We fit positioning equipment into a customer's indoor optical and antenna test stations. Each station needs a motorized six-axis positioning stage that puts a sensor or small antenna anywhere in a working volume and points it in any direction.

1. Payload: 10 kg, no larger than a 150 mm cube, centred, with its centre of mass within 40 mm of the point where the three rotary axes cross. It has no leads. Its foot takes four M4 screws on a 20 mm circle.
2. Straight travel: at least 250 mm in each of three directions, at 30 mm/s sideways and 4 mm/s vertically.
3. Rotation: three axes crossing in one point, each able to turn past a full circle without unwinding, at 20 degrees a second.
4. Every axis measures its own position, not the motor's. Straight axes resolve 10 µm or finer.
5. When power is cut, the payload must neither sink nor turn.
6. The bench has four M8 threads at 290 x 170 mm, with no access from below. All motion stays within 1.1 x 1.1 m in plan and 1.8 m above the bench top, loose leads aside.
7. Mass: 90 kg at most, the limit of the customer's lifting table.
8. The existing cabinet supplies 48 V for motors, 24 V for limit switches and 5 V for position readers, through nine-pin D-sub cables. No electronics cabinet on the machine.
9. Clean, dry rooms with some dust. Routine greasing must not need dismantling.
10. Volume: 30 a year. Target cost: 12,000 euros each, bought parts included.
11. The maker is a milling and turning shop. It cannot grind hardened threads, and the volume pays for no casting patterns or moulds.

The designer's answer:

**What the stage has to carry**

The payload weighs 98 N. At 40 mm off the crossing point it loads a tilting axis with 98 x 0.04 = 3.9 N m. The cradle under it weighs about 5 kg and hangs less than 100 mm below the axis, which adds up to 4.9 N m. Pitch therefore needs 8.8 N m at worst.

Each lower axis carries all those above it. I estimate 47 kg on the X carriage and 68 kg on the lift, payload included. With X run out by 150 mm, the lift sees 47 x 9.81 x 0.15 = 69 N m of overturning moment. Y run out as well adds 36 x 9.81 x 0.15 = 53 N m across it.

**Why a serial stack, with the lift at the bottom**

A six-legged platform would be stiffer, but its legs cannot give full turns. A serial stack can: lift, X, Y, azimuth, pitch, roll.

A vertical slide on a column beside the payload is the other choice for height. The turning yoke sweeps a radius of 326 mm and travels 150 mm, so the column would hold 47 kg about 476 mm away: 219 N m. A lift underneath keeps the load over its guides.

**A lift that needs no hole in the bench**

A rising screw would need space below the bench, so the ball screw turns in place. Its nut raises a plate on six fixed 16 mm rods. Six push rods pass through a fixed head plate and carry the deck, giving 300 mm between stops.

The weight is 68 x 9.81 = 667 N. Driven directly, the 10 mm lead needs 667 x 0.010 / (2π x 0.9) = 1.2 N m, within a 1.8 N m motor's holding torque. But the screw would run back when power fails, so it would need a brake. A 42:1 worm pair removes the brake: its lead angle is atan(1/18) = 3.2 degrees, and it locks at any friction above 0.052.

I rate the lift at 1,200 N. That takes 2.1 N m at the screw and 2.1 / (42 x 0.32) = 0.16 N m at the motor, taking the worm pair as 32% efficient. At 5 mm/s the motor turns at 1,260 rpm, where I expect 0.24 N m.

**One slide, used twice**

X and Y share one design, which halves the different pieces to set up for. Each has two 15 mm rails 96 mm apart, four blocks and a 16 mm ball screw of 4 mm lead. The rated 400 N needs 400 x 0.004 / (2π x 0.9) = 0.28 N m, against 0.35 N m running torque. At 40 mm/s the screw turns at 600 rpm.

The saddle runs under a fixed stainless cover 1.2 mm thick, and its ears rise past the cover's edges. Bellows would also keep dust out, but their folded length would lengthen the slide. Both slides lie level, so no weight drives them when power fails.

**Three axes through one point**

A one-sided arm would hang 15 kg about 0.2 m from the pitch bearing, a steady 29 N m. A yoke with a bearing at each side shares that weight. The roll table sits low in a hanging cradle, with its work face 43 mm under the crossing point. A 150 mm cube then has its centre 32 mm above the crossing, inside the allowed 40 mm.

The yoke is 365 mm wide, with 70 x 20 mm uprights. About 11 kg on the drive side, some 125 mm beyond the table's outer screws, gives 13.5 N m. Across those screw holes the beam keeps at least 47 x 18 mm, so the stress is 13,500 / 2,538 = 5 MPa. Stiffness governs here, so a bracket braces each upright's foot.

**Worm tables that hold themselves**

All three rotary axes use 180:1 worm pairs. Direct-drive motors would need brakes and more costly drivers. Pitch and roll share one table of module 0.5; azimuth uses module 1.

- Pitch and roll are rated at 10 N m, which takes 10 / (180 x 0.32) = 0.17 N m from a motor giving 0.3 N m.
- Azimuth's axis is vertical, so it mainly fights inertia. Taking 26 kg at 0.2 m, reaching 25 degrees a second in 0.25 s needs 1.8 N m. Its rating is 20 N m, which uses all of the motor's 0.35 N m.

With the cradle on its side, the payload puts 98 x 0.132 = 13 N m across the roll bearing. A crossed-roller ring takes this in one row, which keeps the housing 32 mm high. Eccentric bushes around the worm bearings set the backlash.

**Materials and processes for thirty a year**

Most structural pieces are 6061-T6, milled from plate, block or flat bar, or turned from bar. Spindles and trunnions are turned from 42CrMo4 steel. Castings would need patterns that this volume cannot repay. Most pieces are therefore shaped for few set-ups, with pockets open to one side and guide seats cut together.

The wheels are phosphor bronze, turned hollow at the rim, gashed and finished with a worm-sized hob. The worms are 42CrMo4 bought at about 30 HRC, then threaded and lapped. Quenching could bow them, and the shop cannot grind a hardened thread afterwards. The 16 mm rods are ground shafting, cut off with an abrasive wheel and tapped; covers are laser-cut.

The main bought parts are the stepper motors, couplings, ball screws, rails, bushings, bearings, scales, encoders, slip rings, sensors and connectors. Two motor sizes serve all six axes.

**Wires across turning joints**

A 24-way slip ring in the azimuth post feeds the yoke. A 12-way ring at the idle pivot feeds the cradle. The payload has no leads, so roll needs no ring.

Lift, X and Y have one D-sub socket each, and six more stand in front of the azimuth housing. The three scales have their own leads and D-sub plugs. The cabinet's cables hang free from the sockets and need slack for full travel.

**Assembly and service**

1. Stand the fixed rods in the base. Build the rising plate, screw, gearbox and motor as a unit and lower it over them.
2. Add push rods, head plate and deck, then build the X and Y slides upward, fitting each axis's scale as it is finished.
3. Build each worm table aside. Centre its wheel, set the backlash, then tighten the motor mount.
4. Fit the azimuth plate and post and lay their leads. Lower the azimuth table over the post and add the connector box, then fit yoke and cradle with their encoders and lay the remaining leads.

Locating dowels are pressed in at the bench, so no guide takes that force. Every worm pair has an outside grease nipple. Slots and open sides let a key reach the coupling screws.

**Check against the brief**

- Payload: the motor's torque is met by calculation; pitch needs 8.8 N m of its rated 10. The wheel isn't shown to hold: 8.8 / 0.045 = 196 N falls on module 0.5 teeth 6 mm wide, whose strength and wear must be worked out before release. The M4 pattern is in the work disc.
- Travel: met. Stops allow 300 mm, and the limit sensors leave at least 290 mm (250 asked).
- Linear speed: 40 mm/s sideways and 5 mm/s vertically by calculation; to be tested loaded.
- Rotation: full turns without unwinding are met: slip rings carry the wires, and the cradle's 165 mm swing clears the yoke's centre block, 265 mm below. The 25 degrees a second is to be tested loaded.
- Position reading: met. The glass scales resolve 5 µm (10 asked), and each rotary axis has its own encoder.
- Power cut: met by calculation at rest on a level bench: the assumed 32% efficiency means a friction of 0.11, and 0.052 locks. Creep under vibration and stopping from full speed are to be tested; an axis that fails needs a brake.
- Bench: met. Four M8 screws at 290 x 170 mm go in from above. The stage must be bolted down, because run out and loaded it can tip on a slight slope.
- Plan: met, 2 x (150 + 326) = 952 mm square (1,100 allowed).
- Height: met. The crossing point reaches 1,421 mm and the roll motor's knob swings 165 mm above it, 1,586 mm in all (1,800 allowed).
- Mass: the budget is 66 kg, but a piece-by-piece estimate comes nearer 75 kg. Both are under 90 kg; to be weighed.
- Cabinet: met, with 48, 24 and 5 V through nine-pin D-subs.
- Dust: to be tested. Under each cover's edges a 15 mm gap stays open for the saddle, and the rotary tables have only grease and a 0.5 mm gap as a seal. If dust gets in, the slides need brushes and the tables lip seals.
- Greasing: not met yet. The worm pairs have outside nipples; the slides' rails and screws have none and need a long nozzle through that 15 mm gap. If it cannot reach, the saddles need outside nipples. The crossed-roller rings have no grease way yet; one must be added.
- Volume and shop: met; no piece needs a casting pattern, a mould or a ground hardened thread.
- Cost: not costed; the 12,000 euros stay open until parts are quoted and machining times added up. Repeated slides and tables, two motor sizes and the absence of brakes and castings serve it.

The main weakness is the slender lift rods. I estimate that the deck tilts by 1 mrad with X run out and the payload on. At the crossing point, 538 mm higher, that is about 0.5 mm, and the scales do not see it. Thicker rods would reduce it at the cost of larger bushings and more mass. The brief sets no accuracy, so the buyer has still to say what error is allowed.

design.py (build123d, millimetres) builds the pieces and their assembly, and ends with product, the parts list, where each made piece names the folder of its shop programs. Its other words: bodies: what moves as one, the first standing still; joins: how the copies of a body hold; joints: a tree, each at 0 in the pose drawn; stops: copies that meet at the end of a range; couples: gears, screws, belts and cables; cables: drawn only; order: each copy with the way it comes from, and how far; show: about six seconds of the product at work; stands: false if it is held, hung or bolted down; mounted: what a wall, door or bench holds; carries: the load of its use; yearly: how many are made in a year; spec: the ratings, loads, sizes and flows of such a product; drives: what moves each axis; tools: tool points with their payload; unit: two parts of one bought reducer or screw. Part 1 of 4:

FILE: design.py
"""Six-axis positioning stage: a guide-rod lift, two covered ball-screw slides and a gimbal of three worm tables."""

import math
from collections import defaultdict, namedtuple
from functools import cache
from types import SimpleNamespace as Sizes

from build123d import *


WAYS = {"+X": (1, 0, 0), "-X": (-1, 0, 0), "+Y": (0, 1, 0), "-Y": (0, -1, 0), "+Z": (0, 0, 1), "-Z": (0, 0, -1)}
LOW = (Align.CENTER, Align.CENTER, Align.MIN)
# A turned shape: steps of (diameter, from, to) along z, the grooves in its outside, its chamfers, whether the outside has them too,
# and the (diameter, z) of the shoulders that are blended.
Round = namedtuple("Round", "outside inside grooves edge chamfered blends", defaults=((), (), 0.5, True, ()))
BLEND_R = 1


def corners(u, v):
    return [(a * u, b * v) for a in (-1, 1) for b in (-1, 1)]


def circle(d, count, start=0):
    angles = [math.radians(start + 360 * k / count) for k in range(count)]
    return [(d / 2 * math.cos(a), d / 2 * math.sin(a)) for a in angles]


def on(side, level, points=((0, 0),)):
    """Places on the face that looks to `side`, their z pointing out of it; points give the other two coordinates."""
    k = "XYZ".index(side[1])
    return [Plane((*p[:k], level, *p[k:]), x_dir=(0, 1, 0) if k == 0 else (1, 0, 0), z_dir=WAYS[side]).location for p in points]


# ---------------------------------------------------------------- standard parts
PITCH = {3: 0.5, 4: 0.7, 5: 0.8, 6: 1, 8: 1.25}
CLEARANCE = {3: 3.4, 4: 4.5, 5: 5.5, 6: 6.6, 8: 9}
COUNTERBORE = {3: 6, 4: 8, 5: 9.5, 6: 11, 8: 14}
SUNK = {m: m + 0.5 for m in PITCH}  # depth of a usual counterbore
CAP_HEAD = {3: (5.5, 2.5), 4: (7, 3), 5: (8.5, 4), 6: (10, 5), 8: (13, 6)}  # ISO 4762: head, key
FLAT_HEAD = {3: (6.72, 2), 4: (8.96, 2.5)}  # ISO 10642: head, key
LOW_HEAD = {5: (8.5, 3.5, 4)}  # DIN 7984: head, height, key
BUTTON_HEAD = {3: (5.7, 1.65, 2), 8: (14, 4.4, 5)}  # ISO 7380: head, height, key
SET_KEY = {3: 1.5, 4: 2, 5: 2.5}  # ISO 4026
STRETCH = {3: 2, 4: 3, 8: 3}  # under a thin flange a thread's mouth is drilled clear so deep, and the screw stretches over more than its diameter
PIN_SLOT = Sizes(play=0.02, slack=1, lead_in=0.3)  # a dowel's slot is so much wider and longer than the dowel
E_CLIP = (8, 16, 1, 6.5)  # DIN 6799: groove, outside, thickness, mouth
LOCK_NUT = {12: (1, 19, 9), 8: (0.75, 13, 6.8), 5: (0.5, 8, 4.7)}  # RN12 and ISO 4032 with fine threads: pitch, across flats, height
NUT_LOCK = Sizes(m=3, length=3, at=6.5)  # the set screw in the side of an RN12, from the nut's bearing face
NIPPLE = Sizes(m=6, length=6, across=7, head=3, way=3)  # DIN 3405 D1, flush. Every worm pair is packed with NLGI 2 lithium grease and topped up through one
SENSOR_NUT = (13, 4)  # ISO 4035: across flats, height
BEARINGS = {"7001": (12, 28, 8), "719/8": (8, 19, 6), "719/5": (5, 13, 4), "6000": (10, 26, 8), "608": (8, 22, 7),
            "6806": (30, 42, 7), "RB9016": (90, 130, 16), "RB4010": (40, 65, 10)}
LEAD_IN, SLIP, GRIP = 0.5, 0.03, 0.06  # chamfer of a seat; what comes off a pilot; what goes on a pressed spigot
SNUG, TIGHT = 0.007, 0.01  # a k5 journal; an N7 bearing seat
NIP = 0.1  # a clamp ring stands off by this when it meets its bearing, more than the bearing can be under width

NEMA23 = Sizes(frame=56.4, length=76, flange=5, front_cap=8, rear_cap=12, corner=3, pilot=38.1, pilot_h=1.6, square=47.14,
               shaft=8, shaft_out=21, rear_shaft=20, knob_gap=8, ties=corners(21, 13), grams=(110, 640, 110, 240))
NEMA17 = Sizes(frame=42.3, length=39, flange=8, front_cap=8, rear_cap=9, corner=4, pilot=22, pilot_h=2, square=31,
               shaft=5, shaft_out=13.5, rear_shaft=11, knob_gap=1, ties=corners(15.5, 15.5), grams=(30, 155, 30, 65))
MOTORS = {57: NEMA23, 42: NEMA17}
SHAFT_FLAT, MOTOR_SOCKET, TIE_HEAD, REAR_RECESS = 0.5, (6, 16, 8), (5, 2), 16
KNOBS = {57: Round([(38, -22, -8), (16, -8, 0)], [(8, -13, 0)], edge=0.8), 42: Round([(28, -17, -7), (13, -7, 0)], [(5, -11, 0)], edge=0.6)}
KNOB_SCREW_AT = -3.5
COUPLINGS = {"8x8": (25, 30, 8, 8, 4, 8), "8x6": (25, 30, 8, 6, 4, 8), "5x4": (18, 18, 5, 4, 3, 5), "6x6": (18, 22, 6, 6, 3, 7.5)}  # outside, length, bores, set screw, its place

BUSHING = Sizes(body=28, length=37, flange=37, flange_d=48, flange_h=6, holes=circle(38, 4, 45), sunk=4.1, play=0.04)  # LMK16UU
ROD_FLANGE = Sizes(span=40, foot=8, height=16, boss=27, lug=14, lug_to=19, slit=1.5, screw=(14, 12))  # SHF16
BALL_SCREW_D, BALL = 16, 3.175
BALL_NUT = Sizes(body=28, flange=48, flats=40, flange_h=10, holes=circle(38, 4, 45) + circle(38, 2))  # SFU16, DIN 69051
RAIL = Sizes(width=15, height=12.5, length=460, holes=[60 * k - 210 for k in range(8)], sunk=5.3)  # EGR15U
BLOCK = Sizes(width=34, length=57, height=24, clear=4.5, holes=corners(13, 13))  # EGH15CA
SCALE = Sizes(length=450, cap=18, height=35, thick=22, screws=(-216, 216), screw_z=17, sunk=8, slot=8, blade=2,
              cap_screws=corners(6, 12), head=75, head_h=17, head_gap=1, head_screws=(-30, 30), head_sunk=10)
HEAD_Z = SCALE.height + SCALE.head_gap + SCALE.head_h / 2
DSUB = Sizes(flange=(30.8, 12.5, 1), shell=(17, 8.5, 6), body=(19.3, 10.7, 4.5), cups=9, window=(20.5, 11.4), screws=(-12.5, 12.5))  # DE-9 and its cut-out, IEC 60807-3 size E
ENCODER = Sizes(d=38, length=40, flange=5, pilot=20, pilot_h=5, shaft=6, shaft_out=15, holes=circle(30, 3, 90), gland_at=-32, gland=12)
SLIP_RING = Sizes(d=22, stub=8, stub_h=9, long=42, short=30, lead_way=18)  # the plug on its leads passes lead_way
SLEEVE = Sizes(seat=10, floor=8.5, length=7, squeeze=0.2)  # rubber between a slip ring's stub and its seat
STUB_BUSH = (SLIP_RING.stub - 0.5, SLIP_RING.d + 0.5, SLEEVE.length)  # the same in the yoke's beam, slit to go over the leads
INLINE = Sizes(pitch=2, wall=1, t=7, socket=10, plug=8, tongue=6, key=2)  # keyed wire-to-wire connectors with two rows of crimped contacts
FLAT_SENSOR = Sizes(length=12, width=8, height=9.5, tab=8, tab_h=3)
ROUND_SENSOR = Sizes(d=8, pitch=1, length=30, gap=1.1)  # M8 x 1; its gap to the striker at the stop
BUFFER = (10, 5)
LEAD_HOLE, LIFT_LEAD_HOLE, HUB_BORE, BUNDLE_HOLE = 6, 8, 10, 11  # each takes a grommet
GROMMET_L = {LEAD_HOLE: 10, LIFT_LEAD_HOLE: 10, HUB_BORE: 18, BUNDLE_HOLE: 4}
FINE_WORM, COARSE_WORM = 0.5, 1  # modules
WORM_QUOTIENT, PRESSURE_ANGLE, BACKLASH = 18, 20, 0.04  # the worm's pitch diameter, and what comes off its thread and off the wheel's teeth, in modules
HOB_OVER, THROAT = 1.25, 0.28  # the hob's tip over the worm's pitch circle, in modules; how far the hob sinks below a wheel's gashes
LEAD_ANGLE = math.degrees(math.atan(1 / WORM_QUOTIENT))

# ---------------------------------------------------------------- screw bearing and motor housing, shared by lift and slides
THRUST_SEAT, THRUST_CLEAR, THRUST_SPIGOT = BEARINGS["7001"][1], 23, 4
THRUST_PAIR = 2 * BEARINGS["7001"][2]
THRUST_DEPTH = THRUST_PAIR + THRUST_SPIGOT
SHIM_T = 0.5  # stacked at fitting until the bearings have no end play
FLOAT_AT = 3  # room along the screw for the bearing at its far end
HOUSING = Sizes(length=60, width=80, height=60, room=34, room_depth=50, slot=(34, 7), slot_at=-36,
                slide_screws=corners(24, 10), lift_screws=corners(10, 24), sunk=40, lead_hole=(-34, -5), socket=(-30, 2), socket_depth=21, inlet_y=-24.5)
COUPLING_AT, DRIVE_END = 23, 25  # from the motor's face: the coupling's middle, the driven shaft's end

# ---------------------------------------------------------------- lift
PLATE_L, PLATE_W, PLATE_T, PLATE_R = 400, 205, 18, 3
RISING_Z, HEAD_PLATE_Z, DECK_Z = 152, 514, 590  # undersides
LIFT_RANGE = (-25, 275)
ROD_D, ROD_SEAT, ROD_THREAD = 16, 4, 18
FIXED_RODS = corners(177, 68) + [(-101, 0), (101, 0)]
PUSH_RODS = corners(132, 49) + [(0, -78), (0, 78)]
FIXED_ROD_L = HEAD_PLATE_Z - PLATE_T + 2 * ROD_SEAT
PUSH_ROD_L = DECK_Z - RISING_Z - PLATE_T + 2 * ROD_SEAT
ANCHORS = corners(145, 85)
RELIEF_DEPTH, RELIEF_R = 11, 10  # pockets under the plates
BASE_RELIEFS = [(-65, 0, 26, 170), (81, 62, 70, 56), (96, -62, 40, 56), (-141, 0, 38, 120), (141, 0, 38, 120), (0, 66, 64, 48)]
HEAD_RELIEFS = [(-61, 0, 46, 176), (57, 0, 54, 176)] + [(x, 0, 36, 96) for x in (-174, 174)]  # the first leaves a wall round the limit rod's seat
DECK_RELIEFS = [(x, 0, 46, 176) for x in (-88, 88)] + [(x, 0, 28, 176) for x in (-176, 176)] + [(0, 0, 110, 36)]
LIMIT_ROD_D, LIMIT_ROD, STRIKER = 8, (-29, -55), (-43, -55)
LIMIT_ROD_L, LIMIT_ROD_THREAD = HEAD_PLATE_Z - PLATE_T + 2 * ROD_SEAT, 9
LIMIT_BLOCK = Sizes(width=16, boss=12, step=6, height=20, pin=4, pin_z=13)
STOP_Z = RISING_Z + LIFT_RANGE[0], RISING_Z + PLATE_T + LIFT_RANGE[1]
LIMIT_PINS = [z + side * LIMIT_BLOCK.pin_z + ROD_SEAT - PLATE_T for z, side in zip(STOP_Z, (-1, 1))]  # from the limit rod's foot
SENSOR_FACE = BUTTON_HEAD[8][1] + ROUND_SENSOR.gap
LIFT_LEAD, LIFT_TEETH, LIFT_WHEEL_W = 10, 42, 10
LIFT_CENTRES, LIFT_WORM_Z = COARSE_WORM * (LIFT_TEETH + WORM_QUOTIENT) / 2, 52
GEARBOX = Sizes(left=-35, right=60, back=34, front=-35, nose=-63, nose_left=0, height=85, room=52, room_h=65, foot=15, foot_t=14,
                screws=[(-42.5, -22), (-42.5, 22), (67.5, 22), (67.5, -50)], dowels=[(45, -15), (12, -50)], cap_screws=circle(40, 4, 45))
CAP_SPIGOT, CAP_T = 2, 5
BEARING_CAP = Round([(THRUST_SEAT - SLIP, SHIM_T - CAP_SPIGOT, 0), (52, 0, CAP_T)], [(THRUST_CLEAR, SHIM_T - CAP_SPIGOT, 1), (BALL_SCREW_D + 1, 1, CAP_T)])  # its lip keeps dirt from the bearings
WORM_CAP_SCREWS = circle(32, 3, 90)
WORM_CAP = Round([(BEARINGS["608"][1] - SLIP, -CAP_SPIGOT, 0), (42, 0, CAP_T)], [(17, -CAP_SPIGOT, 0)])
LIFT_SHOULDER_Z = PLATE_T + GEARBOX.height - CAP_SPIGOT
LIFT_WHEEL_Z, LIFT_WHEEL_BORE = PLATE_T + LIFT_WORM_Z - LIFT_WHEEL_W / 2, 10
LIFT_SCREW_FOOT = LIFT_WHEEL_Z + 0.5 - LIFT_SHOULDER_Z  # short of the wheel's face, so that the washer clamps
WHEEL_SHIM = (LIFT_WHEEL_BORE + 0.1, 16, 1)  # DIN 988; seats the wheel on the lock nut's face, and is stacked until the throat lies on the worm's axis
LIFT_THREAD_L, SLIDE_THREAD_L = 8.5, 10  # beyond the bearings; the lift screw's thread ends inside its lock nut, clear of the wheel's shims
KEY = Sizes(width=3, length=8, seat=3.2, top=6.4)  # DIN 6885
LIFT_NUT_L, SLIDE_NUT_L = 57, 40  # SFU1610-3, SFU1604-4
LIFT_SCALE_X, LIFT_SCALE_Z, SCALE_BRACKET = 204, 283, (35, 76, 8)
BRACKET_SCREWS, HEAD_BRACKET = (-7, 7), (48, 75, 8)
BRACKET_X = LIFT_SCALE_X - SCALE_BRACKET[0] / 2
LIFT_HEAD_X, LIFT_HEAD_Z, HEAD_BRACKET_SCREWS = LIFT_SCALE_X - HEAD_Z, 148, (-32, -18)

# ---------------------------------------------------------------- slides: x along the travel, the motor at -x, z from the bed's underside
BED_L, SLIDE_W, END_T, END_H, SCREW_Z, STACK_H = 470, 150, 30, 50, 27, 70
SLIDE_LEAD, TRAVEL, X_POSE = 4, 300, 5
BED_T, RAIL_SEAT, RAIL_Y, TROUGH, TROUGH_FLOOR = 14, 12, 48, 50, 6
SENSOR_BAY, SENSOR_Y, SENSOR_X = (44, 77), 33.5, 215
BED_SCREWS, BED_OUTER_SCREWS, BED_DOWELS = corners(50, 34), corners(150, 34), [(25, 34), (-25, -34)]
END_SCREWS, END_DOWELS, END_SUNK = [(-69, 6), (69, 6)], [(-48, 6), (48, 6)], 18
STRIP_T, STRIP_H, STRIP_SCREWS = 8, 23, (18, 29)
STRIP_Y = (SLIDE_W - STRIP_T) / 2
SOCKET_AT, BUFFERS = (56, 25), [(-30, 42), (30, 42)]
LEAD_GROOVE, GROOVE_W, GROOVE_DEPTH = [(-34, 22), (-34, 16), (-22, 6), (22, 6), (38, 19), (56, 22)], 7, 14
CARTRIDGE_L, CARTRIDGE_D, CARTRIDGE_SCREWS = 16, 44, circle(36, 4)
CARTRIDGE_RELIEF, CARTRIDGE_THREAD = 4.5, 6
CARTRIDGE = Round([(CARTRIDGE_D - SLIP, 0, CARTRIDGE_L)], [(BEARINGS["6000"][1], 0, CARTRIDGE_L)])
COVER_L, COVER_W, COVER_T, COVER_R, COVER_SCREWS = 500, 128, 1.2, 2, corners(243, 57)
SADDLE_L = BED_L - TRAVEL - 2 * BUFFER[1]
SADDLE_Z, SADDLE_TOP, EAR_TOP, EAR_T = RAIL_SEAT + BLOCK.height, 48, 54, 9
EAR_Y = (SLIDE_W - EAR_T) / 2
BLOCKS, NUT_WINDOW, NUT_WINDOW_X = corners(50, RAIL_Y), (54, 46), -8
DATUM_PIN = 4
DATUM_PINS = [(x, y + (BLOCK.width + DATUM_PIN) / 2) for x, y in BLOCKS if y < 0]  # they bear on the datum sides of the master rail's blocks
NUT_BRACKET = Sizes(length=30, core=(40, 38), wings=(72, 19), screws=corners(8, 30))
TABLE_SCREW_Y = 70  # inside the ears' middle, so that the table keeps a wall beside its counterbores
TABLE_SCREWS, TABLE_DOWELS = [(x, y) for x in (-60, 0, 60) for y in (-TABLE_SCREW_Y, TABLE_SCREW_Y)], [(30, EAR_Y), (-30, -EAR_Y)]
SCALE_OFF, SCALE_Z, SPACER_SCREWS = 10, 1, (-15, 15)
STAND_OFF = Round([(12, 0, SCALE_OFF)], [(CLEARANCE[4], 0, SCALE_OFF)], edge=0.3)

# ---------------------------------------------------------------- worm tables: z along the axis from the housing's underside, the worm at +x, its motor at -y
TEETH, TABLE_GAP, TICK_TOOL, TICK_DEPTH, TICKS = 180, 0.5, 1.5, 0.2, (3, 4.5)  # ticks are as wide as the smallest cutter leaves them
SEAM_Z, SEAM_W, SEAM_DEPTH = 6, 0.7, 0.5  # between a table's graduated band and its face
LARGE = Sizes(name="Azimuth", module=COARSE_WORM, motor=57, half=100, right=120, height=52, table_top=65, worm_z=33, wheel_w=10, room=186,
              ring="RB9016", ring_z=6, shoulder=102, clear=118, bore=72, flange=136, flange_t=8, clamp=160, clamp_t=4, inner_clamp=(66, 5),
              clamp_screws=(4, 12, circle(146, 8, 22.5)), wheel_screws=(5, 16, circle(120, 6, 30)), foot_screws=(4, 12, circle(81, 6)), table_screws=(5, 16, circle(87, 6)),
              mounts=(6, 50, 12, [(-86, -86), (-86, 86), (66, -90), (66, 90)]), dowels=(6, [(-86, -60), (-86, 60)]), tick_step=2,
              worm_face=58, worm_l=24, worm_body=12, worm_bearing="719/8", bearing_at=43, worm_end=6, bush=25, bush_l=20, bush_flange=(30, 5), bar_hole=3, bush_clear=15, eccentric=0.5,
              shim=12, nipple_x=45, motor_y=-112, coupling="8x6", coupling_at=25, drive_end=27)
SMALL = Sizes(name="Gimbal", module=FINE_WORM, motor=42, half=50, right=61, height=32, table_top=43, worm_z=21, wheel_w=6, room=93,
              ring="RB4010", ring_z=4, shoulder=48, clear=57, bore=22, flange=68, flange_t=4.5, clamp=84, clamp_t=2.5, inner_clamp=(19, 3.5),
              clamp_screws=(3, 8, circle(75, 6)), wheel_screws=(3, 10, circle(58, 6, 30)), foot_screws=(4, 10, circle(31, 4, 45)), table_screws=(4, 12, circle(35, 4, 45)),
              mounts=(4, 35, 4.5, [(-42, -42), (-42, 42), (33, -43), (33, 43)]), dowels=(4, [(0, -42), (0, 42)]), tick_step=5,
              worm_face=50, worm_l=14, worm_body=7, worm_bearing="719/5", bearing_at=34, worm_end=4, bush=16, bush_l=20, bush_flange=(19, 4), bar_hole=2, bush_clear=10.5, eccentric=0.3,
              shim=8, nipple_x=25, motor_y=-78, coupling="5x4", coupling_at=14, drive_end=15)
STAGES = {"large": LARGE, "small": SMALL}
PILOT_H = 1.5
for s in STAGES.values():
    s.centres = s.module * (TEETH + WORM_QUOTIENT) / 2
    s.ring_top = s.ring_z + BEARINGS[s.ring][2]
    s.floor, s.wheel_top, s.table_z = s.ring_top + 1, s.worm_z + s.wheel_w / 2, s.height + TABLE_GAP
    s.spindle_top, s.lock_y = s.table_z + PILOT_H, (s.worm_face - s.bush_l + s.bearing_at) / 2
NOTCH_X, NOTCH_R, SHOULDER_R, LARGE_CORNER_R, SMALL_CORNER_R = 76, 7.5, 10, 2, 7
AZ_PLATE = Sizes(half=126, front=-136, back=108, t=12, holes=[(x, y) for x in (-120, 120) for y in (-65, 10, 85)],
                 channel=22, channel_depth=7, bay=(128, 26), bay_at=(-38, -114))
AZ_MOUNT = Sizes(left=35, right=130, height=58, screws=[(x, z) for x in (42, 55) for z in (18, 48)])
SMALL_MOUNT = Sizes(left=16, leg=13, t=7, side=42, leg_top=30, screws=[(20.5, 6), (20.5, 24)], sunk=12)
BOX = Sizes(left=-114, right=58, front=-132, back=-100.5, height=43, notch=(33, -113), wall=5, room_h=36.5, back_wall=3, screws=[(-109, -116), (52.5, -127.5)], sunk=10,
            sockets=[(27.5 * k - 97, 26) for k in range(6)], window_depth=8, lead_hole=(-121.5, 26), ring_plug=(-56, 12), encoder_plug=(13.5, 12))
POST_TOP, POST_SUNK, POST_D, POST_SCREWS = 40, 2, 60, circle(52, 3, 90)
SLIP_RING_TOP, POST_LOCK_Z = LARGE.table_top - TABLE_GAP, 31
POST_FLOOR = SLIP_RING_TOP - SLIP_RING.long
POST = Round([(POST_D - SLIP, -POST_SUNK, POST_TOP)], [(44, -POST_SUNK, POST_FLOOR - 2.5), (SLIP_RING.lead_way, POST_FLOOR - 2.5, POST_FLOOR), (SLIP_RING.d, POST_FLOOR, POST_TOP)])
READ_HEAD = Sizes(size=(10, 28, 9.5), sunk=6, x=22, screws=[(22, -10), (22, 10)], lead=(19, 0))
CODE_RING, CODE_SEAT = (39, 59, 5), 1  # it runs 0.5 over the read head
LARGE_TABLE_BORE, LARGE_TABLE_HOLES = 30, [(x, y) for x in (-25, 0, 25) for y in (-85, 85)]
SMALL_TABLE_HOLES = circle(56, 6)
DISC_T, DISC_SUNK, DISC_SCREWS, WORK_HOLES, STUB_SEAT = 15, 5, [SMALL_TABLE_HOLES[k] for k in (0, 1, 3, 4)], circle(20, 4, 10), 4

# ---------------------------------------------------------------- yoke and cradle
YOKE_W, YOKE_D, YOKE_T, UPRIGHT_T, YOKE_MIDDLE = 365, 70, 18, 20, (200, 80)
PITCH_Z, UPRIGHT_OVER, TOP_CHAMFER = 321, 76, 12  # from the azimuth table; above the pitch axis
UPRIGHT_AXIS = PITCH_Z - YOKE_T
BEAM_SCREWS, BEAM_DOWELS = corners(50, 25) + [(x, y) for x in (-75, 75) for y in (-25, 0, 25)], [(-90, 0), (90, 0)]
BEAM_DOWEL_DEPTH = 9  # in the azimuth table: the holes have a floor, so that no dowel can drop into the worm
FOOT_SCREWS, CORNER_LEG, CORNER_T, CORNER_AT, CORNER_SCREWS = (-11, 11), 30, 8, 19.5, (-22, 0, 22)
FOOT_DOWELS, YOKE_DOWEL, CRADLE_DOWEL, BUSH_LEDGE = (-24, 24), 6, 4, 1
CENTRE_BLOCK = Sizes(side=48, height=38, room=40, room_h=32, screws=corners(19.5, 19.5), sunk=5.5, lead_z=22)
CRADLE_W, CRADLE_D, CRADLE_T, CRADLE_DROP, CRADLE_MIDDLE, ARM_OVER = 320, 60, 12, 101, (152, 100), 23
SPACER_T, SPACER_SCREWS_AT, SPACER_SUNK, TRUNNION_CLEAR = 8, corners(22, 36), 7.5, 50
HUB_D, HUB_T, HUB_SUNK, HUB_PILOT, HUB_SCREWS = 35, 7, 6, 14, circle(23, 4)
HUB = Round([(HUB_PILOT - SLIP, -HUB_T - 12, -HUB_T), (HUB_D - 0.2, -HUB_T, 0)], [(HUB_BORE, -HUB_T - 12, 0)])
STAGE_X = YOKE_W / 2 + SPACER_T
TRUNNION_END, TRUNNION_SUNK = CRADLE_W / 2 - STAGE_X, 22.5
DRIVE_TRUNNION = Round([(46, TRUNNION_END, SMALL.ring_z), (SMALL.bore - SLIP, SMALL.ring_z, SMALL.ring_z + PILOT_H)], [(HUB_PILOT, TRUNNION_END, SMALL.ring_z + PILOT_H)])
IDLE_COLLAR, IDLE_L, IDLE_SEAT, IDLE_CLEAR, CIRCLIP = 5, 18, 12, 34, (28.6, 35, 1.5)  # DIN 471
IDLE_CLIP_AT, IDLE_SLEEVE = IDLE_COLLAR + BEARINGS["6806"][2], IDLE_L - SLEEVE.length
IDLE_TRUNNION = Round([(35, 0, IDLE_COLLAR), (BEARINGS["6806"][0] + SNUG, IDLE_COLLAR, IDLE_L)],
                      [(HUB_PILOT, 0, IDLE_SLEEVE - 1), (SLEEVE.floor, IDLE_SLEEVE - 1, IDLE_SLEEVE), (SLEEVE.seat, IDLE_SLEEVE, IDLE_L)], [(CIRCLIP[0], IDLE_CLIP_AT, IDLE_CLIP_AT + CIRCLIP[2] + 0.1)])
CUP_D, CUP_L, CUP_SCREWS, CUP_SUNK, CUP_LEAD_AT, CUP_LOCK_AT = 50, 42, circle(42, 4, 45), 27, 35, 12
CUP_COLLAR_D, CUP_COLLAR_L = 52, 8
CUP = Round([(IDLE_CLEAR - SLIP, -2, 0), (CUP_COLLAR_D, 0, CUP_COLLAR_L), (CUP_D, CUP_COLLAR_L, CUP_L)], [(SLIP_RING.d, -2, 39.5)])
BRACKET = Sizes(width=40, t=8, reach=94.5, over=57, under=27, screws=(-12, 0, 12))
ADAPTOR_T, ADAPTOR_TIP, ADAPTOR_WAIST, ADAPTOR_FLAT, ADAPTOR_SUNK = 8, 44, 30, 8, LOW_HEAD[5][1]
ADAPTOR = Round([(SMALL.bore - SLIP, -3, 0), (92, 0, ADAPTOR_T), (26, ADAPTOR_T, 20), (ENCODER.shaft - SLIP, 20, 32)])
ENCODER_COUPLING_AT = 17  # from the encoder's face
DISC = Round([(2 * SMALL.half, 0, DISC_T)], [(SMALL.bore, 0, STUB_SEAT)])
STUB = Round([(ENCODER.shaft - SLIP, -36, -8), (SMALL.bore - SLIP, -8, 0), (SMALL.bore + GRIP, 0, STUB_SEAT)])
KEY_GROOVE = (4.5, 5)  # a way for the key to the roll encoder's coupling


def spindle_shape(s):
    return Round([(BEARINGS[s.ring][0], s.ring_z + NIP, s.ring_top), (s.shoulder - SLIP, s.ring_top, s.wheel_top), (s.flange, s.wheel_top, s.wheel_top + s.flange_t),
                  (s.shoulder - SLIP, s.wheel_top + s.flange_t, s.spindle_top)], [(s.bore, s.ring_z + NIP, s.spindle_top)])


def outer_clamp_shape(s):
    spigot = s.floor + NIP - s.ring_top
    return Round([(BEARINGS[s.ring][1] - 0.1, -spigot, 0), (s.clamp, 0, s.clamp_t)], [(s.clear, -spigot, s.clamp_t)], edge=0.3)


def inner_clamp_shape(s):
    bore, t = s.inner_clamp
    return Round([(s.shoulder, -t, 0), (s.bore - 0.1, 0, PILOT_H)], [(bore, -t, PILOT_H)], edge=0.3)


def table_shape(s):
    t = s.table_top - s.table_z
    bore = [(CODE_RING[1] + 0.05, PILOT_H, PILOT_H + CODE_SEAT), (LARGE_TABLE_BORE, PILOT_H + CODE_SEAT, t)] if s is LARGE else [(s.bore, PILOT_H, t)]
    return Round([(2 * s.half, 0, t)], [(s.shoulder, 0, PILOT_H), *bore], [(2 * (s.half - SEAM_DEPTH), SEAM_Z, SEAM_Z + SEAM_W)])


def bush_shape(s):
    return Round([(s.bush - SLIP, -s.bush_l, 0), (s.bush_flange[0], 0, s.bush_flange[1])], edge=0.3)


def wheel_shape(module, teeth, width, bore):
    return Round([(module * (teeth + 2) + 2 * THROAT, 0, width)], [(bore, 0, width)], chamfered=False)


def throat(module, teeth):
    """The hollow in a wheel's rim that wraps the worm: how far its centre lies from the axis, and its radius."""
    return module * (teeth + WORM_QUOTIENT) / 2, module * (WORM_QUOTIENT / 2 - 1)


def worm_shape(s):
    """Two journals with a nut's thread beyond each; both nuts are pulled up hard, and shims on the far shoulder set the bearings' preload."""
    d, _, width = BEARINGS[s.worm_bearing]
    pitch, _, nut = LOCK_NUT[d]
    half, seat, end, relief = s.worm_l / 2, s.bearing_at + width, s.bearing_at + width + math.ceil(nut), 1.5
    return Round([(s.worm_end - SLIP, s.motor_y + s.drive_end, -end), (d, -end, -s.bearing_at), (s.worm_body, -s.bearing_at, -half), (s.module * (WORM_QUOTIENT + 2), -half, half),
                  (s.worm_body, half, s.bearing_at - SHIM_T), (d, s.bearing_at - SHIM_T, end)],
                 grooves=[(d - 1.6 * pitch, -seat - 1, -seat - 1 + relief), (d - 1.6 * pitch, seat + 1 - relief, seat + 1)], edge=0.3,
                 blends=[(s.worm_body, -half), (s.worm_body, half)])


def worm_journals(s):
    shape = worm_shape(s)
    (d, _, near), far = shape.outside[1], shape.outside[-1][1]
    return [(d, shape.grooves[0][2], near), (d, far, shape.grooves[1][1])]


LIFT_WORM_SEAT, LIFT_WORM_END = GEARBOX.nose + THRUST_SPIGOT, GEARBOX.back - CAP_SPIGOT - 0.5
LIFT_WORM_FLOAT = LIFT_WORM_END - BEARINGS["608"][2]
LIFT_WORM = Round([(8 - SLIP, GEARBOX.nose - HOUSING.length + DRIVE_END, LIFT_WORM_SEAT - 9), (12, LIFT_WORM_SEAT - 9, LIFT_WORM_SEAT + THRUST_PAIR), (15, LIFT_WORM_SEAT + THRUST_PAIR, -LARGE.worm_l / 2),
                   (COARSE_WORM * (WORM_QUOTIENT + 2), -LARGE.worm_l / 2, LARGE.worm_l / 2), (12, LARGE.worm_l / 2, LIFT_WORM_FLOAT), (8 + SNUG, LIFT_WORM_FLOAT, LIFT_WORM_END)],
                  grooves=[(10.4, LIFT_WORM_SEAT - 1, LIFT_WORM_SEAT + 0.5)], edge=0.3, blends=[(15, -LARGE.worm_l / 2), (12, LARGE.worm_l / 2)])


# ================================================================ features
def cut_round(*outline):
    """Cuts a hole whose wall runs through the (diameter, depth) points."""
    points = [(0, 0, -outline[0][1]), *[(d / 2, 0, -z) for d, z in outline], (0, 0, -outline[-1][1])]
    add(Solid.revolve(Face(Wire.make_polygon(points)), 360, Axis.Z), mode=Mode.SUBTRACT)


def drilled(places, d, depth):
    with Locations(*places):
        cut_round((d, 0), (d, depth))


def tapped(places, m, depth, blind=True, pitch=None):
    """A thread at its major diameter; a blind one is drilled two pitches further."""
    pitch = pitch or PITCH[m]
    with Locations(*places):
        cut_round((m, 0), (m, depth), *[(m - pitch, depth), (m - pitch, depth + 2 * pitch)] * blind)


def relieved(places, m, depth, blind=True, relief=None):
    """A thread that starts at the floor of a clearance hole; its depth counts from the face."""
    tapped(places, m, depth, blind)
    drilled(places, CLEARANCE[m], relief or STRETCH[m])


def reamed(places, d, depth, blind=True):
    with Locations(*places):
        cut_round((d + 0.6, 0), (d, 0.3), (d, depth), *[(d - 0.2, depth), (d - 0.2, depth + 1)] * blind)


def hole_and_slot(places, d, depth, blind=True):
    """Slips over two dowels: a reamed hole takes the first, and a slot that points at it the second, so that their distance may scatter."""
    hole, slot = places
    reamed([hole], d, depth, blind)
    line, sizes, edge = (slot.inverse() * hole).position, (d + PIN_SLOT.slack, d + PIN_SLOT.play), PIN_SLOT.lead_in
    mouth = extrude_of(SlotOverall, [size + 2 * edge for size in sizes], 2 * edge).translate((0, 0, -edge))
    with Locations(slot * Rot(0, 0, math.degrees(math.atan2(line.Y, line.X)))):
        add(extrude_of(SlotOverall, sizes, -depth), mode=Mode.SUBTRACT)
        add(mouth.chamfer(edge, None, mouth.edges().group_by(Axis.Z)[0]), mode=Mode.SUBTRACT)


def seat(places, d, depth):
    """A bored seat with its lead-in."""
    with Locations(*places):
        cut_round((d + 2 * LEAD_IN, 0), (d, LEAD_IN), (d, depth))


def through_seat(places, d, length):
    with Locations(*places):
        cut_round((d + 2 * LEAD_IN, 0), (d, LEAD_IN), (d, length - LEAD_IN), (d + 2 * LEAD_IN, length))


def counterbored(places, m, through, sunk=None):
    sunk = sunk or SUNK[m]
    with Locations(*places):
        cut_round((COUNTERBORE[m], 0), (COUNTERBORE[m], sunk), (CLEARANCE[m], sunk), (CLEARANCE[m], through))


def countersunk(places, m, through):
    head = FLAT_HEAD[m][0]
    with Locations(*places):
        cut_round((head, 0), (CLEARANCE[m], (head - CLEARANCE[m]) / 2), (CLEARANCE[m], through))


def pocket(places, length, width, radius, depth):
    with Locations(*places):
        add(extrude_of(RectangleRounded, (length, width, radius), -depth), mode=Mode.SUBTRACT)


def extrude_of(outline, sizes, height):
    with BuildSketch() as sketch:
        outline(*sizes)
    return Solid.extrude(sketch.sketch.face(), (0, 0, height))


def block(x0, x1, y0, y1, z0, z1, mode=Mode.ADD):
    with Locations((x0, y0, z0)):
        Box(x1 - x0, y1 - y0, z1 - z0, align=Align.MIN, mode=mode)


def rod(d, z0, z1, mode=Mode.ADD):
    with Locations((0, 0, z0)):
        Cylinder(d / 2, z1 - z0, align=LOW, mode=mode)


def step_line(steps, edge, way):
    """The (radius, z) points of a row of steps, chamfered at its outer corners; way is 1 for an outside, -1 for a bore."""
    points = []
    for k, (d, z0, z1) in enumerate(steps):
        for z, inward, other in ((z0, 1, k - 1), (z1, -1, k + 1)):
            rise = way * (d - steps[other][0]) / 2 if 0 <= other < len(steps) else edge * 2
            ledge = way < 0 and 0 <= other < len(steps) and rise < 1  # too narrow for a countersink to reach
            size = min(edge, math.floor(10 * rise) / 20) if rise > 0.2 and not ledge else 0
            points += [(d / 2 - way * size, z), (d / 2, z + inward * size)][::inward] if size else [(d / 2, z)]
    return points


def turned_lines(shape):
    """The outside and the bore of a turned shape, both from its low end; a blind bore has no chamfer at its floor."""
    low, high = shape.outside[0][1], shape.outside[-1][2]
    bore = list(shape.inside)
    bore = [(0, low, bore[0][1] if bore else high)] * (not bore or bore[0][1] > low) + bore
    bore += [(0, bore[-1][2], high)] * (bore[-1][2] < high)
    inner = [p for p in step_line(bore, shape.edge, -1) if p[0] > shape.edge]
    inner = [(0, low), (0, bore[0][2])] * (bore[0][0] == 0) + inner + [(0, bore[-1][1]), (0, high)] * (bore[-1][0] == 0 and len(bore) > 1)
    return step_line(shape.outside, shape.edge * shape.chamfered, 1), inner


def turned(shape):
    outer, inner = turned_lines(shape)
    with BuildSketch(Plane.XZ) as section:
        Polygon(*outer, *inner[::-1], align=None)
        for d, z in shape.blends:
            fillet(section.vertices().sort_by_distance((d / 2, z))[0], BLEND_R)
        for d, z0, z1 in shape.grooves:
            with Locations((d / 2, z0)):
                Rectangle(3, z1 - z0, align=Align.MIN, mode=Mode.SUBTRACT)
    revolve(section.sketch, Axis.Z)


def flange_places(rods, z=0):
    """Rod flanges lie along y, but for the two on the plate's middle line; their clamp lugs point inward."""
    return [Pos(x, y, z) * Rot(0, 0, (90 if x > 0 else -90) if x else (0 if y < 0 else 180)) for x, y in rods]


def within(frames, places):
    return [frame * place for frame in frames for place in places]


def socket_opening(place, depth):
    """A DE-9 window, long along the place's x, with the threads for its two jack screws."""
    pocket([place], *DSUB.window, 3, depth)
    tapped([place * Pos(x, 0) for x in DSUB.screws], 3, 6)


def reliefs(pockets):
    for x, y, length, width in pockets:
        pocket(on("-Z", 0, [(x, y)]), length, width, RELIEF_R, RELIEF_DEPTH)


def grease_port(places, depth):
    tapped(places, NIPPLE.m, NIPPLE.length + 1)
    drilled(places, NIPPLE.way, depth)


def hob_reach(module, depth):
    """How far from a wheel's middle a hob of the worm's size has risen by this depth."""
    tip = module * (WORM_QUOTIENT / 2 + HOB_OVER)
    return math.sqrt(tip ** 2 - (tip - depth) ** 2)


def tooth_gap(module, teeth, z):
    """The gap on +x, at z from the wheel's middle, that a hob of the worm's size leaves as the wheel rolls past it."""
    pitch_r, worm_r, (centres, _) = module * teeth / 2, module * WORM_QUOTIENT / 2, throat(module, teeth)
    root, rim = centres - math.sqrt((worm_r + HOB_OVER * module) ** 2 - z ** 2), pitch_r + 1.1 * module + THROAT

    def flank(r, side):
        def cut_at(turn):
            x = centres - r * math.cos(turn)
            half = module * (math.pi / 2 + BACKLASH) / 2 + (worm_r - math.hypot(x, z)) * math.tan(math.radians(PRESSURE_ANGLE))
            return side * (turn - (r * math.sin(turn) - module / 2 * math.atan2(z, x)) / pitch_r) + half / pitch_r

        angle = side * max(cut_at(math.acos(root / r) * k / 50) for k in range(-50, 51))
        return Vector(r * math.cos(angle), r * math.sin(angle), z)

    radii = [root + (rim - root) * part for part in (0, 0.1, 0.3, 0.6, 1)]
    left, right = ([flank(r, side) for r in radii] for side in (1, -1))
    return Wire([Edge.make_spline(left), Edge.make_line(left[-1], right[-1]), Edge.make_spline(right[::-1]), Edge.make_line(right[0], left[0])])


def worm_wheel(module, teeth, width, bore):
    """Throated: tips, flanks and roots wrap the worm, so that each tooth bears along a line. Beside the throat the gaps run on at the lead angle, as gashed."""
    (centres, radius), pitch, half = throat(module, teeth), 360 / teeth, hob_reach(module, THROAT)
    beside = width / 2 + 0.1 - half
    twist = math.degrees(beside * math.tan(math.radians(LEAD_ANGLE)) / (module * teeth / 2))
    low, middle, high = (tooth_gap(module, teeth, z) for z in (-half, 0, half))
    gap = [Solid.make_loft(sections) for sections in ([Pos(0, 0, -beside) * Rot(0, 0, -twist) * low, low], [low, middle, high], [high, Pos(0, 0, beside) * Rot(0, 0, twist) * high])]
    with BuildSketch(Plane.XZ) as section:
        with Locations((bore / 4, 0)):
            Rectangle(module * (teeth / 2 + 1) + THROAT - bore / 4, width, align=(Align.MIN, Align.CENTER))
        with Locations((centres, 0)):
            Circle(radius, mode=Mode.SUBTRACT)
    sector = Solid.revolve(section.sketch.face(), pitch, Axis.Z).rotate(Axis.Z, -pitch / 2) - gap
    skin = [face for face in sector.faces() if face.geom_type != GeomType.PLANE or abs(face.normal_at().Z) > 0.5]
    with Locations((0, 0, width / 2)):
        add(Solid(Shell([face.rotate(Axis.Z, k * pitch) for k in range(teeth) for face in skin])).clean())
    through_seat(on("+Z", width), bore, width)


def worm_root_width(module):
    return module * (math.pi / 2 + BACKLASH - 2.5 * math.tan(math.radians(PRESSURE_ANGLE)))


def worm_thread(module, length):
    """One right-hand start, with its crest on +x at z = 0."""
    lead, root, over = math.pi * module, module * (WORM_QUOTIENT / 2 - 1.25), module * (WORM_QUOTIENT / 2 + 1.2)
    narrow = worm_root_width(module) / 2
    wide = narrow + (over - root) * math.tan(math.radians(PRESSURE_ANGLE))
    section = Face(Wire.make_polygon([(root, 0, -narrow), (over, 0, -wide), (over, 0, wide), (root, 0, narrow)]))
    groove = Solid.sweep(section, Wire([Edge.make_helix(lead, lead, root)]), is_frenet=True)
    turns = math.ceil(length / 2 / lead + 1)
    for k in range(-turns, turns):
        with Locations((0, 0, (k + 0.5) * lead)):
            add(groove, mode=Mode.SUBTRACT)


# ================================================================ made pieces: lift
def lift_plate():
    with BuildSketch() as outline:
        RectangleRounded(PLATE_L, PLATE_W, PLATE_R)
    extrude(outline.sketch, PLATE_T)


def rod_feet(rods):
    """A bored seat locates each rod; its flange finds its place on the rod, and only holds it."""
    seat(on("+Z", PLATE_T, rods), ROD_D, ROD_SEAT)
    tapped(within(flange_places(rods, PLATE_T), on("+Z", 0, circle(ROD_FLANGE.span, 2))), 5, PLATE_T, blind=False)


def bushing_seats(rods):
    seat(on("+Z", PLATE_T, rods), BUSHING.body, PLATE_T)
    relieved(within(on("+Z", PLATE_T, rods), on("+Z", 0, BUSHING.holes)), 4, PLATE_T, blind=False)


def rod_seats(rods):
    seat(on("-Z", 0, rods), ROD_D, ROD_SEAT)
    counterbored(on("+Z", PLATE_T, rods), 8, PLATE_T)


def edge_threads(middle, offsets):
    tapped(on("-Y", -PLATE_W / 2, [(middle + x, PLATE_T / 2) for x in offsets]), 4, 8)


@cache
def make_base_plate():
    with BuildPart() as plate:
        lift_plate()
        reliefs(BASE_RELIEFS)
        rod_feet(FIXED_RODS)
        tapped(on("+Z", PLATE_T, GEARBOX.screws), 6, PLATE_T, blind=False)
        reamed(on("+Z", PLATE_T, GEARBOX.dowels), 6, PLATE_T, blind=False)
        counterbored(on("+Z", PLATE_T, ANCHORS), 8, PLATE_T)
        drilled(on("+Z", PLATE_T, [LIMIT_ROD]), LIMIT_ROD_D + 0.1, ROD_SEAT)
        edge_threads(BRACKET_X, BRACKET_SCREWS)
    return plate.part


@cache
def make_rising_plate():
    with BuildPart() as plate:
        lift_plate()
        bushing_seats(FIXED_RODS)
        rod_feet(PUSH_RODS)
        seat(on("+Z", PLATE_T), BALL_NUT.body, PLATE_T)
        tapped(on("-Z", 0, BALL_NUT.holes), 5, 12)
        drilled(on("+Z", PLATE_T, [LIMIT_ROD]), LIMIT_ROD_D + 1, PLATE_T)
        tapped(on("+Z", PLATE_T, [STRIKER]), 8, PLATE_T, blind=False)
        edge_threads(LIFT_HEAD_X, HEAD_BRACKET_SCREWS)
    return plate.part


@cache
def make_head_plate():
    with BuildPart() as plate:
        lift_plate()
        reliefs(HEAD_RELIEFS)
        bushing_seats(PUSH_RODS)
        rod_seats(FIXED_RODS)
        through_seat(on("+Z", PLATE_T), BEARINGS["6000"][1], PLATE_T)  # it comes down over the screw's floating bearing
        drilled(on("-Z", 0, [LIMIT_ROD]), LIMIT_ROD_D + 0.1, ROD_SEAT)
        counterbored(on("+Z", PLATE_T, [LIMIT_ROD]), 4, PLATE_T)
        edge_threads(BRACKET_X, BRACKET_SCREWS)
    return plate.part


@cache
def make_deck():
    with BuildPart() as plate:
        lift_plate()
        reliefs(DECK_RELIEFS)
        rod_seats(PUSH_RODS)
        tapped(on("+Z", PLATE_T, BED_SCREWS + BED_OUTER_SCREWS), 6, PLATE_T, blind=False)
        reamed(on("+Z", PLATE_T, BED_DOWELS), 6, PLATE_T, blind=False)
    return plate.part


@cache
def make_rod(length):
    """Shafting sold ground, with a skin of 60 HRC; its soft core is tapped at the upper end."""
    with BuildPart() as shaft:
        turned(Round([(ROD_D, 0, length)]))
        relieved(on("+Z", length), 8, ROD_THREAD)
    return shaft.part


@cache
def make_limit_rod():
    with BuildPart() as shaft:
        turned(Round([(LIMIT_ROD_D, 0, LIMIT_ROD_L)]))
        tapped(on("+Z", LIMIT_ROD_L), 4, LIMIT_ROD_THREAD)
        drilled(on("-Y", -LIMIT_ROD_D / 2, [(0, z) for z in LIMIT_PINS]), LIMIT_BLOCK.pin, LIMIT_ROD_D)
    return shaft.part


@cache
def make_limit_block():
    """Pinned to the limit rod: its boss, at z = 0, stops the rising plate, and its sensor sees the striker 2 mm sooner."""
    b, reach = LIMIT_BLOCK, STRIKER[0] - LIMIT_ROD[0]
    with BuildPart() as stop:
        block(reach - b.width / 2, b.width / 2, -b.width / 2, b.width / 2, b.step, b.height)
        block(-b.boss / 2, b.width / 2, -b.width / 2, b.width / 2, 0, b.step)
        drilled(on("+Z", b.height), LIMIT_ROD_D + 0.1, b.height)
        tapped(on("+Z", b.height, [(reach, 0)]), ROUND_SENSOR.d, b.height, blind=False, pitch=ROUND_SENSOR.pitch)
        reamed(on("-Y", -b.width / 2, [(0, b.pin_z)]), b.pin, b.width, blind=False)
    return stop.part


LIFT_NIPPLE = on("+X", GEARBOX.right, [(0, LIFT_WORM_Z)])
LIFT_RELIEF = on("-X", GEARBOX.left, [(0, LIFT_SHOULDER_Z - PLATE_T - THRUST_PAIR - NUT_LOCK.at)])


@cache
def make_gearbox():
    """Screwed down by its feet. With the screw out of the relief hole, old grease leaves there and a key reaches the lock nut's set screw."""
    g, worm = GEARBOX, [(LIFT_CENTRES, LIFT_WORM_Z)]
    left, right = g.left - g.foot, g.right + g.foot
    with BuildPart() as box:
        with BuildSketch() as plan:
            Polygon((left, g.front), (g.nose_left, g.front), (g.nose_left, g.nose), (right, g.nose), (right, g.back), (left, g.back), align=None)
            fillet(plan.vertices().sort_by_distance((g.nose_left, g.front))[0], 10)
        extrude(amount=g.height)
        for x0, x1 in ((left, g.left), (g.right, right)):
            block(x0, x1, g.nose, g.back, g.foot_t, g.height, Mode.SUBTRACT)
        drilled(on("-Z", 0), g.room, g.room_h)
        drilled(on("+Z", g.height), THRUST_CLEAR, g.height)
        seat(on("+Z", g.height), THRUST_SEAT, THRUST_PAIR + CAP_SPIGOT)
        tapped(on("+Z", g.height, g.cap_screws), 4, 9)
        drilled(on("-Z", 0, g.screws), CLEARANCE[6], g.foot_t)
        hole_and_slot(on("-Z", 0, g.dowels), 6, 9)
        seat(on("-Y", g.nose, worm), THRUST_SEAT, THRUST_DEPTH)
        seat(on("+Y", g.back, worm), BEARINGS["608"][1], g.back - g.nose)
        tapped(within(on("+Y", g.back, worm), on("+Z", 0, WORM_CAP_SCREWS)), 3, 7)
        tapped(within(on("-Y", g.nose, worm), on("+Z", 0, HOUSING.lift_screws)), 4, 12)
        grease_port(LIFT_NIPPLE, g.right - LIFT_CENTRES)
        tapped(LIFT_RELIEF, 4, -g.left, blind=False)
    return box.part


@cache
def make_bearing_cap():
    with BuildPart() as cap:
        turned(BEARING_CAP)
        countersunk(on("+Z", CAP_T, GEARBOX.cap_screws), 4, CAP_T)
    return cap.part


@cache
def make_worm_cap():
    """Closes the gearbox behind the worm's floating bearing."""
    with BuildPart() as cap:
        turned(WORM_CAP)
        countersunk(on("+Z", CAP_T, WORM_CAP_SCREWS), 3, CAP_T)
    return cap.part


@cache
def make_lift_worm():
    with BuildPart() as worm:
        turned(LIFT_WORM)
        worm_thread(COARSE_WORM, LARGE.worm_l)
    return worm.part


@cache
def make_lift_wheel():
    with BuildPart() as wheel:
        worm_wheel(COARSE_WORM, LIFT_TEETH, LIFT_WHEEL_W, LIFT_WHEEL_BORE)
        block(0, KEY.top, -KEY.width / 2, KEY.width / 2, 0, LIFT_WHEEL_W, Mode.SUBTRACT)
    return wheel.part


LIFT_SOCKET = on("-Y", -HOUSING.width / 2, [HOUSING.socket])[0]
LIFT_INLET, SLIDE_INLET = on("-Z", -HOUSING.height / 2, [(HOUSING.socket[0], HOUSING.inlet_y)]), on("-X", -HOUSING.length, [HOUSING.lead_hole])

@cache
def make_motor_housing(with_socket):
    """Its spigot, at +x, clamps the bearings' outer rings through a shim; the slot lets a key reach the coupling."""
    h = HOUSING
    with BuildPart() as housing:
        block(-h.length, 0, -h.width / 2, h.width / 2, -h.height / 2, h.height / 2)
        with Locations(*on("+X", 0)):
            rod(THRUST_SEAT - SLIP, 0, THRUST_SPIGOT - SHIM_T)
        drilled(on("+X", THRUST_SPIGOT), THRUST_CLEAR, h.length)
        drilled(on("-X", -h.length), h.room, h.room_depth)
        seat(on("-X", -h.length), NEMA23.pilot, 3)  # NEMA 23
        tapped(on("-X", -h.length, corners(NEMA23.square / 2, NEMA23.square / 2)), 4, 13)
        counterbored(on("-X", -h.length, h.lift_screws if with_socket else h.slide_screws), 4, h.length, h.sunk)
        with BuildSketch(Plane.XY.offset(h.height / 2)):
            with Locations((h.slot_at, 0)):
                SlotOverall(*h.slot)
        extrude(amount=-h.height if with_socket else -h.height / 2, mode=Mode.SUBTRACT)
        if with_socket:
            socket_opening(LIFT_SOCKET, h.socket_depth)
            drilled(LIFT_INLET, LIFT_LEAD_HOLE, h.height / 2)
        else:
            drilled(SLIDE_INLET, LEAD_HOLE, h.length)
    return housing.part


@cache
def make_knob(frame):
    shape = KNOBS[frame]
    with BuildPart() as knob:
        turned(shape)
        hub = shape.outside[-1][0]
        tapped(on("+Y", hub / 2, [(0, KNOB_SCREW_AT)]), 3, hub / 2, blind=False)
    return knob.part


def scale_bracket_holes():
    """Distances from the plate's outer face to the scale's lower and upper end screws."""
    return LIFT_SCALE_Z + SCALE.screws[0], HEAD_PLATE_Z + PLATE_T - LIFT_SCALE_Z - SCALE.screws[1]


@cache
def make_scale_bracket():
    width, height, t = SCALE_BRACKET
    offset = LIFT_SCALE_X - SCALE.screw_z - BRACKET_X
    lower, upper = scale_bracket_holes()
    with BuildPart() as bracket:
        block(-width / 2, width / 2, 0, height, 0, t)
        counterbored(on("+Z", t, [(x, PLATE_T / 2) for x in BRACKET_SCREWS]), 4, t)
        tapped(on("+Z", t, [(offset, lower), (-offset, upper)]), 4, t, blind=False)
    return bracket.part


HEAD_BRACKET_HOLES = [(x, RISING_Z + PLATE_T / 2 - LIFT_HEAD_Z) for x in HEAD_BRACKET_SCREWS]


@cache
def make_head_bracket():
    width, height, t = HEAD_BRACKET
    edge, row = SCALE.head_h / 2, HEAD_BRACKET_HOLES[0][1]
    with BuildPart() as bracket:
        with BuildSketch() as outline:
            Rectangle(SCALE.head_h, height)
            with Locations((edge - width / 2, row)):
                Rectangle(width, PLATE_T)
            fillet([v for v in outline.vertices() if abs(v.X + edge) < 0.01 and abs(v.Y) < height / 2 - 1], 5)
        extrude(amount=t)
        counterbored(on("+Z", t, HEAD_BRACKET_HOLES), 4, t)
        tapped(on("+Z", t, [(0, y) for y in SCALE.head_screws]), 4, t, blind=False)
    return bracket.part


# ================================================================ made pieces: slides
RAIL_SCREWS = [(x, y) for y in (-RAIL_Y, RAIL_Y) for x in RAIL.holes]
SENSORS = [(-SENSOR_X, -SENSOR_Y), (SENSOR_X, SENSOR_Y)]
SENSOR_TAB = (FLAT_SENSOR.length + FLAT_SENSOR.tab) / 2
BLOCK_SCREWS = [(x + u, y + v) for x, y in BLOCKS for u, v in BLOCK.holes]
STRIP_ENDS = [(y, z) for y in (-STRIP_Y, STRIP_Y) for z in STRIP_SCREWS]
SLIDE_SOCKET = on("-X", -END_T, [SOCKET_AT])[0] * Rot(0, 0, 90)


@cache
def make_slide_bed():
    end, shoulder = BED_L / 2, RAIL_Y - RAIL.width / 2
    with BuildPart() as bed:
        block(-end, end, -SLIDE_W / 2, SLIDE_W / 2, 0, RAIL_SEAT)
        block(-end, end, -shoulder, shoulder, RAIL_SEAT, BED_T)
        block(-end, end, -TROUGH / 2, TROUGH / 2, TROUGH_FLOOR, BED_T, Mode.SUBTRACT)
        pocket(on("+Z", BED_T, [(-end, 0), (end, 0)]), 2 * SENSOR_BAY[0], SENSOR_BAY[1], 10, BED_T - TROUGH_FLOOR)
        tapped(on("+Z", RAIL_SEAT, RAIL_SCREWS), 4, RAIL_SEAT, blind=False)
        tapped(on("+Z", TROUGH_FLOOR, [(x + SENSOR_TAB, y) for x, y in SENSORS]), 3, TROUGH_FLOOR, blind=False)
        counterbored(on("+Z", BED_T, BED_SCREWS + BED_OUTER_SCREWS), 6, BED_T)
        hole_and_slot(on("-Z", 0, BED_DOWELS), 6, BED_T, blind=False)
        for side, x in (("-X", -end), ("+X", end)):
            tapped(on(side, x, END_SCREWS), 4, 10)
            reamed(on(side, x, END_DOWELS), 4, 7, blind=False)
    return bed.part


def end_block():
    """Its inner face is at x = 0, its outer at -END_T."""
    block(-END_T, 0, -SLIDE_W / 2, SLIDE_W / 2, 0, END_H)
    counterbored(on("-X", -END_T, END_SCREWS), 4, END_T, END_SUNK)
    counterbored(on("-X", -END_T, STRIP_ENDS), 3, END_T, END_SUNK)
    hole_and_slot(on("+X", 0, END_DOWELS), 4, 7)
    relieved(on("+Z", END_H, [(x + BED_L / 2, y) for x, y in COVER_SCREWS if x < 0]), 3, STRETCH[3] + 6)


@cache
def make_motor_end():
    axis = [(0, SCREW_Z)]
    with BuildPart() as end:
        end_block()
        drilled(on("-X", -END_T, axis), THRUST_CLEAR, END_T)
        seat(on("-X", -END_T, axis), THRUST_SEAT, THRUST_DEPTH)
        tapped(on("-X", -END_T, [(y, SCREW_Z + z) for y, z in HOUSING.slide_screws]), 4, 12)
        socket_opening(SLIDE_SOCKET, END_T)
        drilled(on("-X", -END_T, [LEAD_GROOVE[0]]), LEAD_HOLE, END_T)
        with BuildSketch(Plane.YZ):
            for a, b in zip(LEAD_GROOVE, LEAD_GROOVE[1:]):
                SlotCenterPoint((Vector(a) + Vector(b)) / 2, b, GROOVE_W)
        extrude(amount=-GROOVE_DEPTH, mode=Mode.SUBTRACT)
    return end.part


@cache
def make_far_end():
    with BuildPart() as end:
        end_block()
        seat(on("+X", 0, [(0, SCREW_Z)]), CARTRIDGE_D, CARTRIDGE_L)
        counterbored(on("-X", -END_T, [(y, SCREW_Z + z) for y, z in CARTRIDGE_SCREWS]), 3, END_T - CARTRIDGE_L)
    return end.part


@cache
def make_bearing_cartridge():
    with BuildPart() as cartridge:
        turned(CARTRIDGE)
        relieved(on("+Z", CARTRIDGE_L, CARTRIDGE_SCREWS), 3, CARTRIDGE_RELIEF + CARTRIDGE_THREAD, relief=CARTRIDGE_RELIEF)
    return cartridge.part


@cache
def make_side_strip():
    with BuildPart() as strip:
        block(-BED_L / 2, BED_L / 2, -STRIP_T / 2, STRIP_T / 2, RAIL_SEAT, RAIL_SEAT + STRIP_H)
        tapped(on("-Y", -STRIP_T / 2, [(x, SCALE_Z + SCALE.screw_z) for x in SCALE.screws]), 4, STRIP_T, blind=False)
        for side, x in (("-X", -BED_L / 2), ("+X", BED_L / 2)):
            tapped(on(side, x, [(0, z) for z in STRIP_SCREWS]), 3, 9)
    return strip.part


@cache
def make_saddle():
    """Rides under the cover; its ears reach up past the cover's edges to the table. Datum pins and table dowels are reamed together, and square the next slide to the rail."""
    t = SADDLE_TOP - SADDLE_Z
    with BuildPart() as saddle:
        block(-SADDLE_L / 2, SADDLE_L / 2, -SLIDE_W / 2, SLIDE_W / 2, SADDLE_Z, EAR_TOP)
        block(-SADDLE_L / 2, SADDLE_L / 2, EAR_T - SLIDE_W / 2, SLIDE_W / 2 - EAR_T, SADDLE_TOP, EAR_TOP, Mode.SUBTRACT)
        pocket(on("+Z", SADDLE_TOP, [(NUT_WINDOW_X, 0)]), *NUT_WINDOW, 4.5, t)
        counterbored(on("+Z", SADDLE_TOP, BLOCK_SCREWS), 4, t)
        counterbored(on("+Z", SADDLE_TOP, NUT_BRACKET.screws), 5, t)
        tapped(on("+Z", EAR_TOP, TABLE_SCREWS), 4, 10)
        reamed(on("+Z", EAR_TOP, TABLE_DOWELS), 4, 6)
        reamed(on("+Z", SADDLE_TOP, DATUM_PINS), DATUM_PIN, t, blind=False)
        tapped(on("-Y", -SLIDE_W / 2, [(x, SCALE_Z + HEAD_Z) for x in SPACER_SCREWS]), 4, 8)
    return saddle.part


@cache
def make_nut_bracket():
    n, top = NUT_BRACKET, SADDLE_Z - SCREW_Z
    with BuildPart() as bracket:
        with BuildSketch(Plane.YZ) as section:
            Rectangle(*n.core)
            with Locations((0, top - n.wings[1] / 2)):
                Rectangle(*n.wings)
            fillet([v for v in section.vertices() if abs(abs(v.X) - n.core[0] / 2) < 0.01 and abs(v.Y) < n.core[1] / 2 - 1], 3)
        extrude(amount=n.length / 2, both=True)
        seat(on("-X", -n.length / 2), BALL_NUT.body, n.length)
        tapped(on("-X", -n.length / 2, BALL_NUT.holes), 5, 12)
        tapped(on("+Z", top, n.screws), 5, 12)
    return bracket.part


def quarter_turn(points):
    return [(-y, x) for x, y in points]


@cache
def make_slide_table():
    t = STACK_H - EAR_TOP
    with BuildPart() as table:
        Box(SADDLE_L, SLIDE_W, t, align=LOW)
        counterbored(on("+Z", t, TABLE_SCREWS), 4, t)
        hole_and_slot(on("-Z", 0, TABLE_DOWELS), 4, 7)
        tapped(on("+Z", t, quarter_turn(BED_SCREWS)), 6, t, blind=False)
        reamed(on("+Z", t, quarter_turn(BED_DOWELS)), 6, t, blind=False)
    return table.part


@cache
def make_cover():
    with BuildPart() as cover:
        with BuildSketch():
            RectangleRounded(COVER_L, COVER_W, COVER_R)
            with Locations(*COVER_SCREWS):
                Circle(CLEARANCE[3] / 2, mode=Mode.SUBTRACT)
        extrude(amount=COVER_T)
    return cover.part


@cache
def make_head_spacer():
    with BuildPart() as spacer:
        Box(SCALE.head, SCALE.head_h, SCALE_OFF, align=LOW)
        counterbored(on("+Z", SCALE_OFF, [(x, 0) for x in SPACER_SCREWS]), 4, SCALE_OFF)
        tapped(on("+Z", SCALE_OFF, [(x, 0) for x in SCALE.head_screws]), 4, SCALE_OFF, blind=False)
    return spacer.part


@cache
def make_stand_off():
    with BuildPart() as sleeve:
        turned(STAND_OFF)
    return sleeve.part


# ================================================================ made pieces: worm tables
def tick_places(s):
    """Where the cutter stands for the short and for the long ticks."""
    places = circle(2 * (s.half - TICK_DEPTH) + TICK_TOOL, 360 // s.tick_step)
    every = 5 if s is LARGE else 2
    return [p for k, p in enumerate(places) if k % every], places[::every]


def index_place(s):
    return 0, TICK_DEPTH - s.half - TICK_TOOL / 2


def nipple_place(s):
    return on("+Y", s.half, [(s.nipple_x, s.worm_z)])
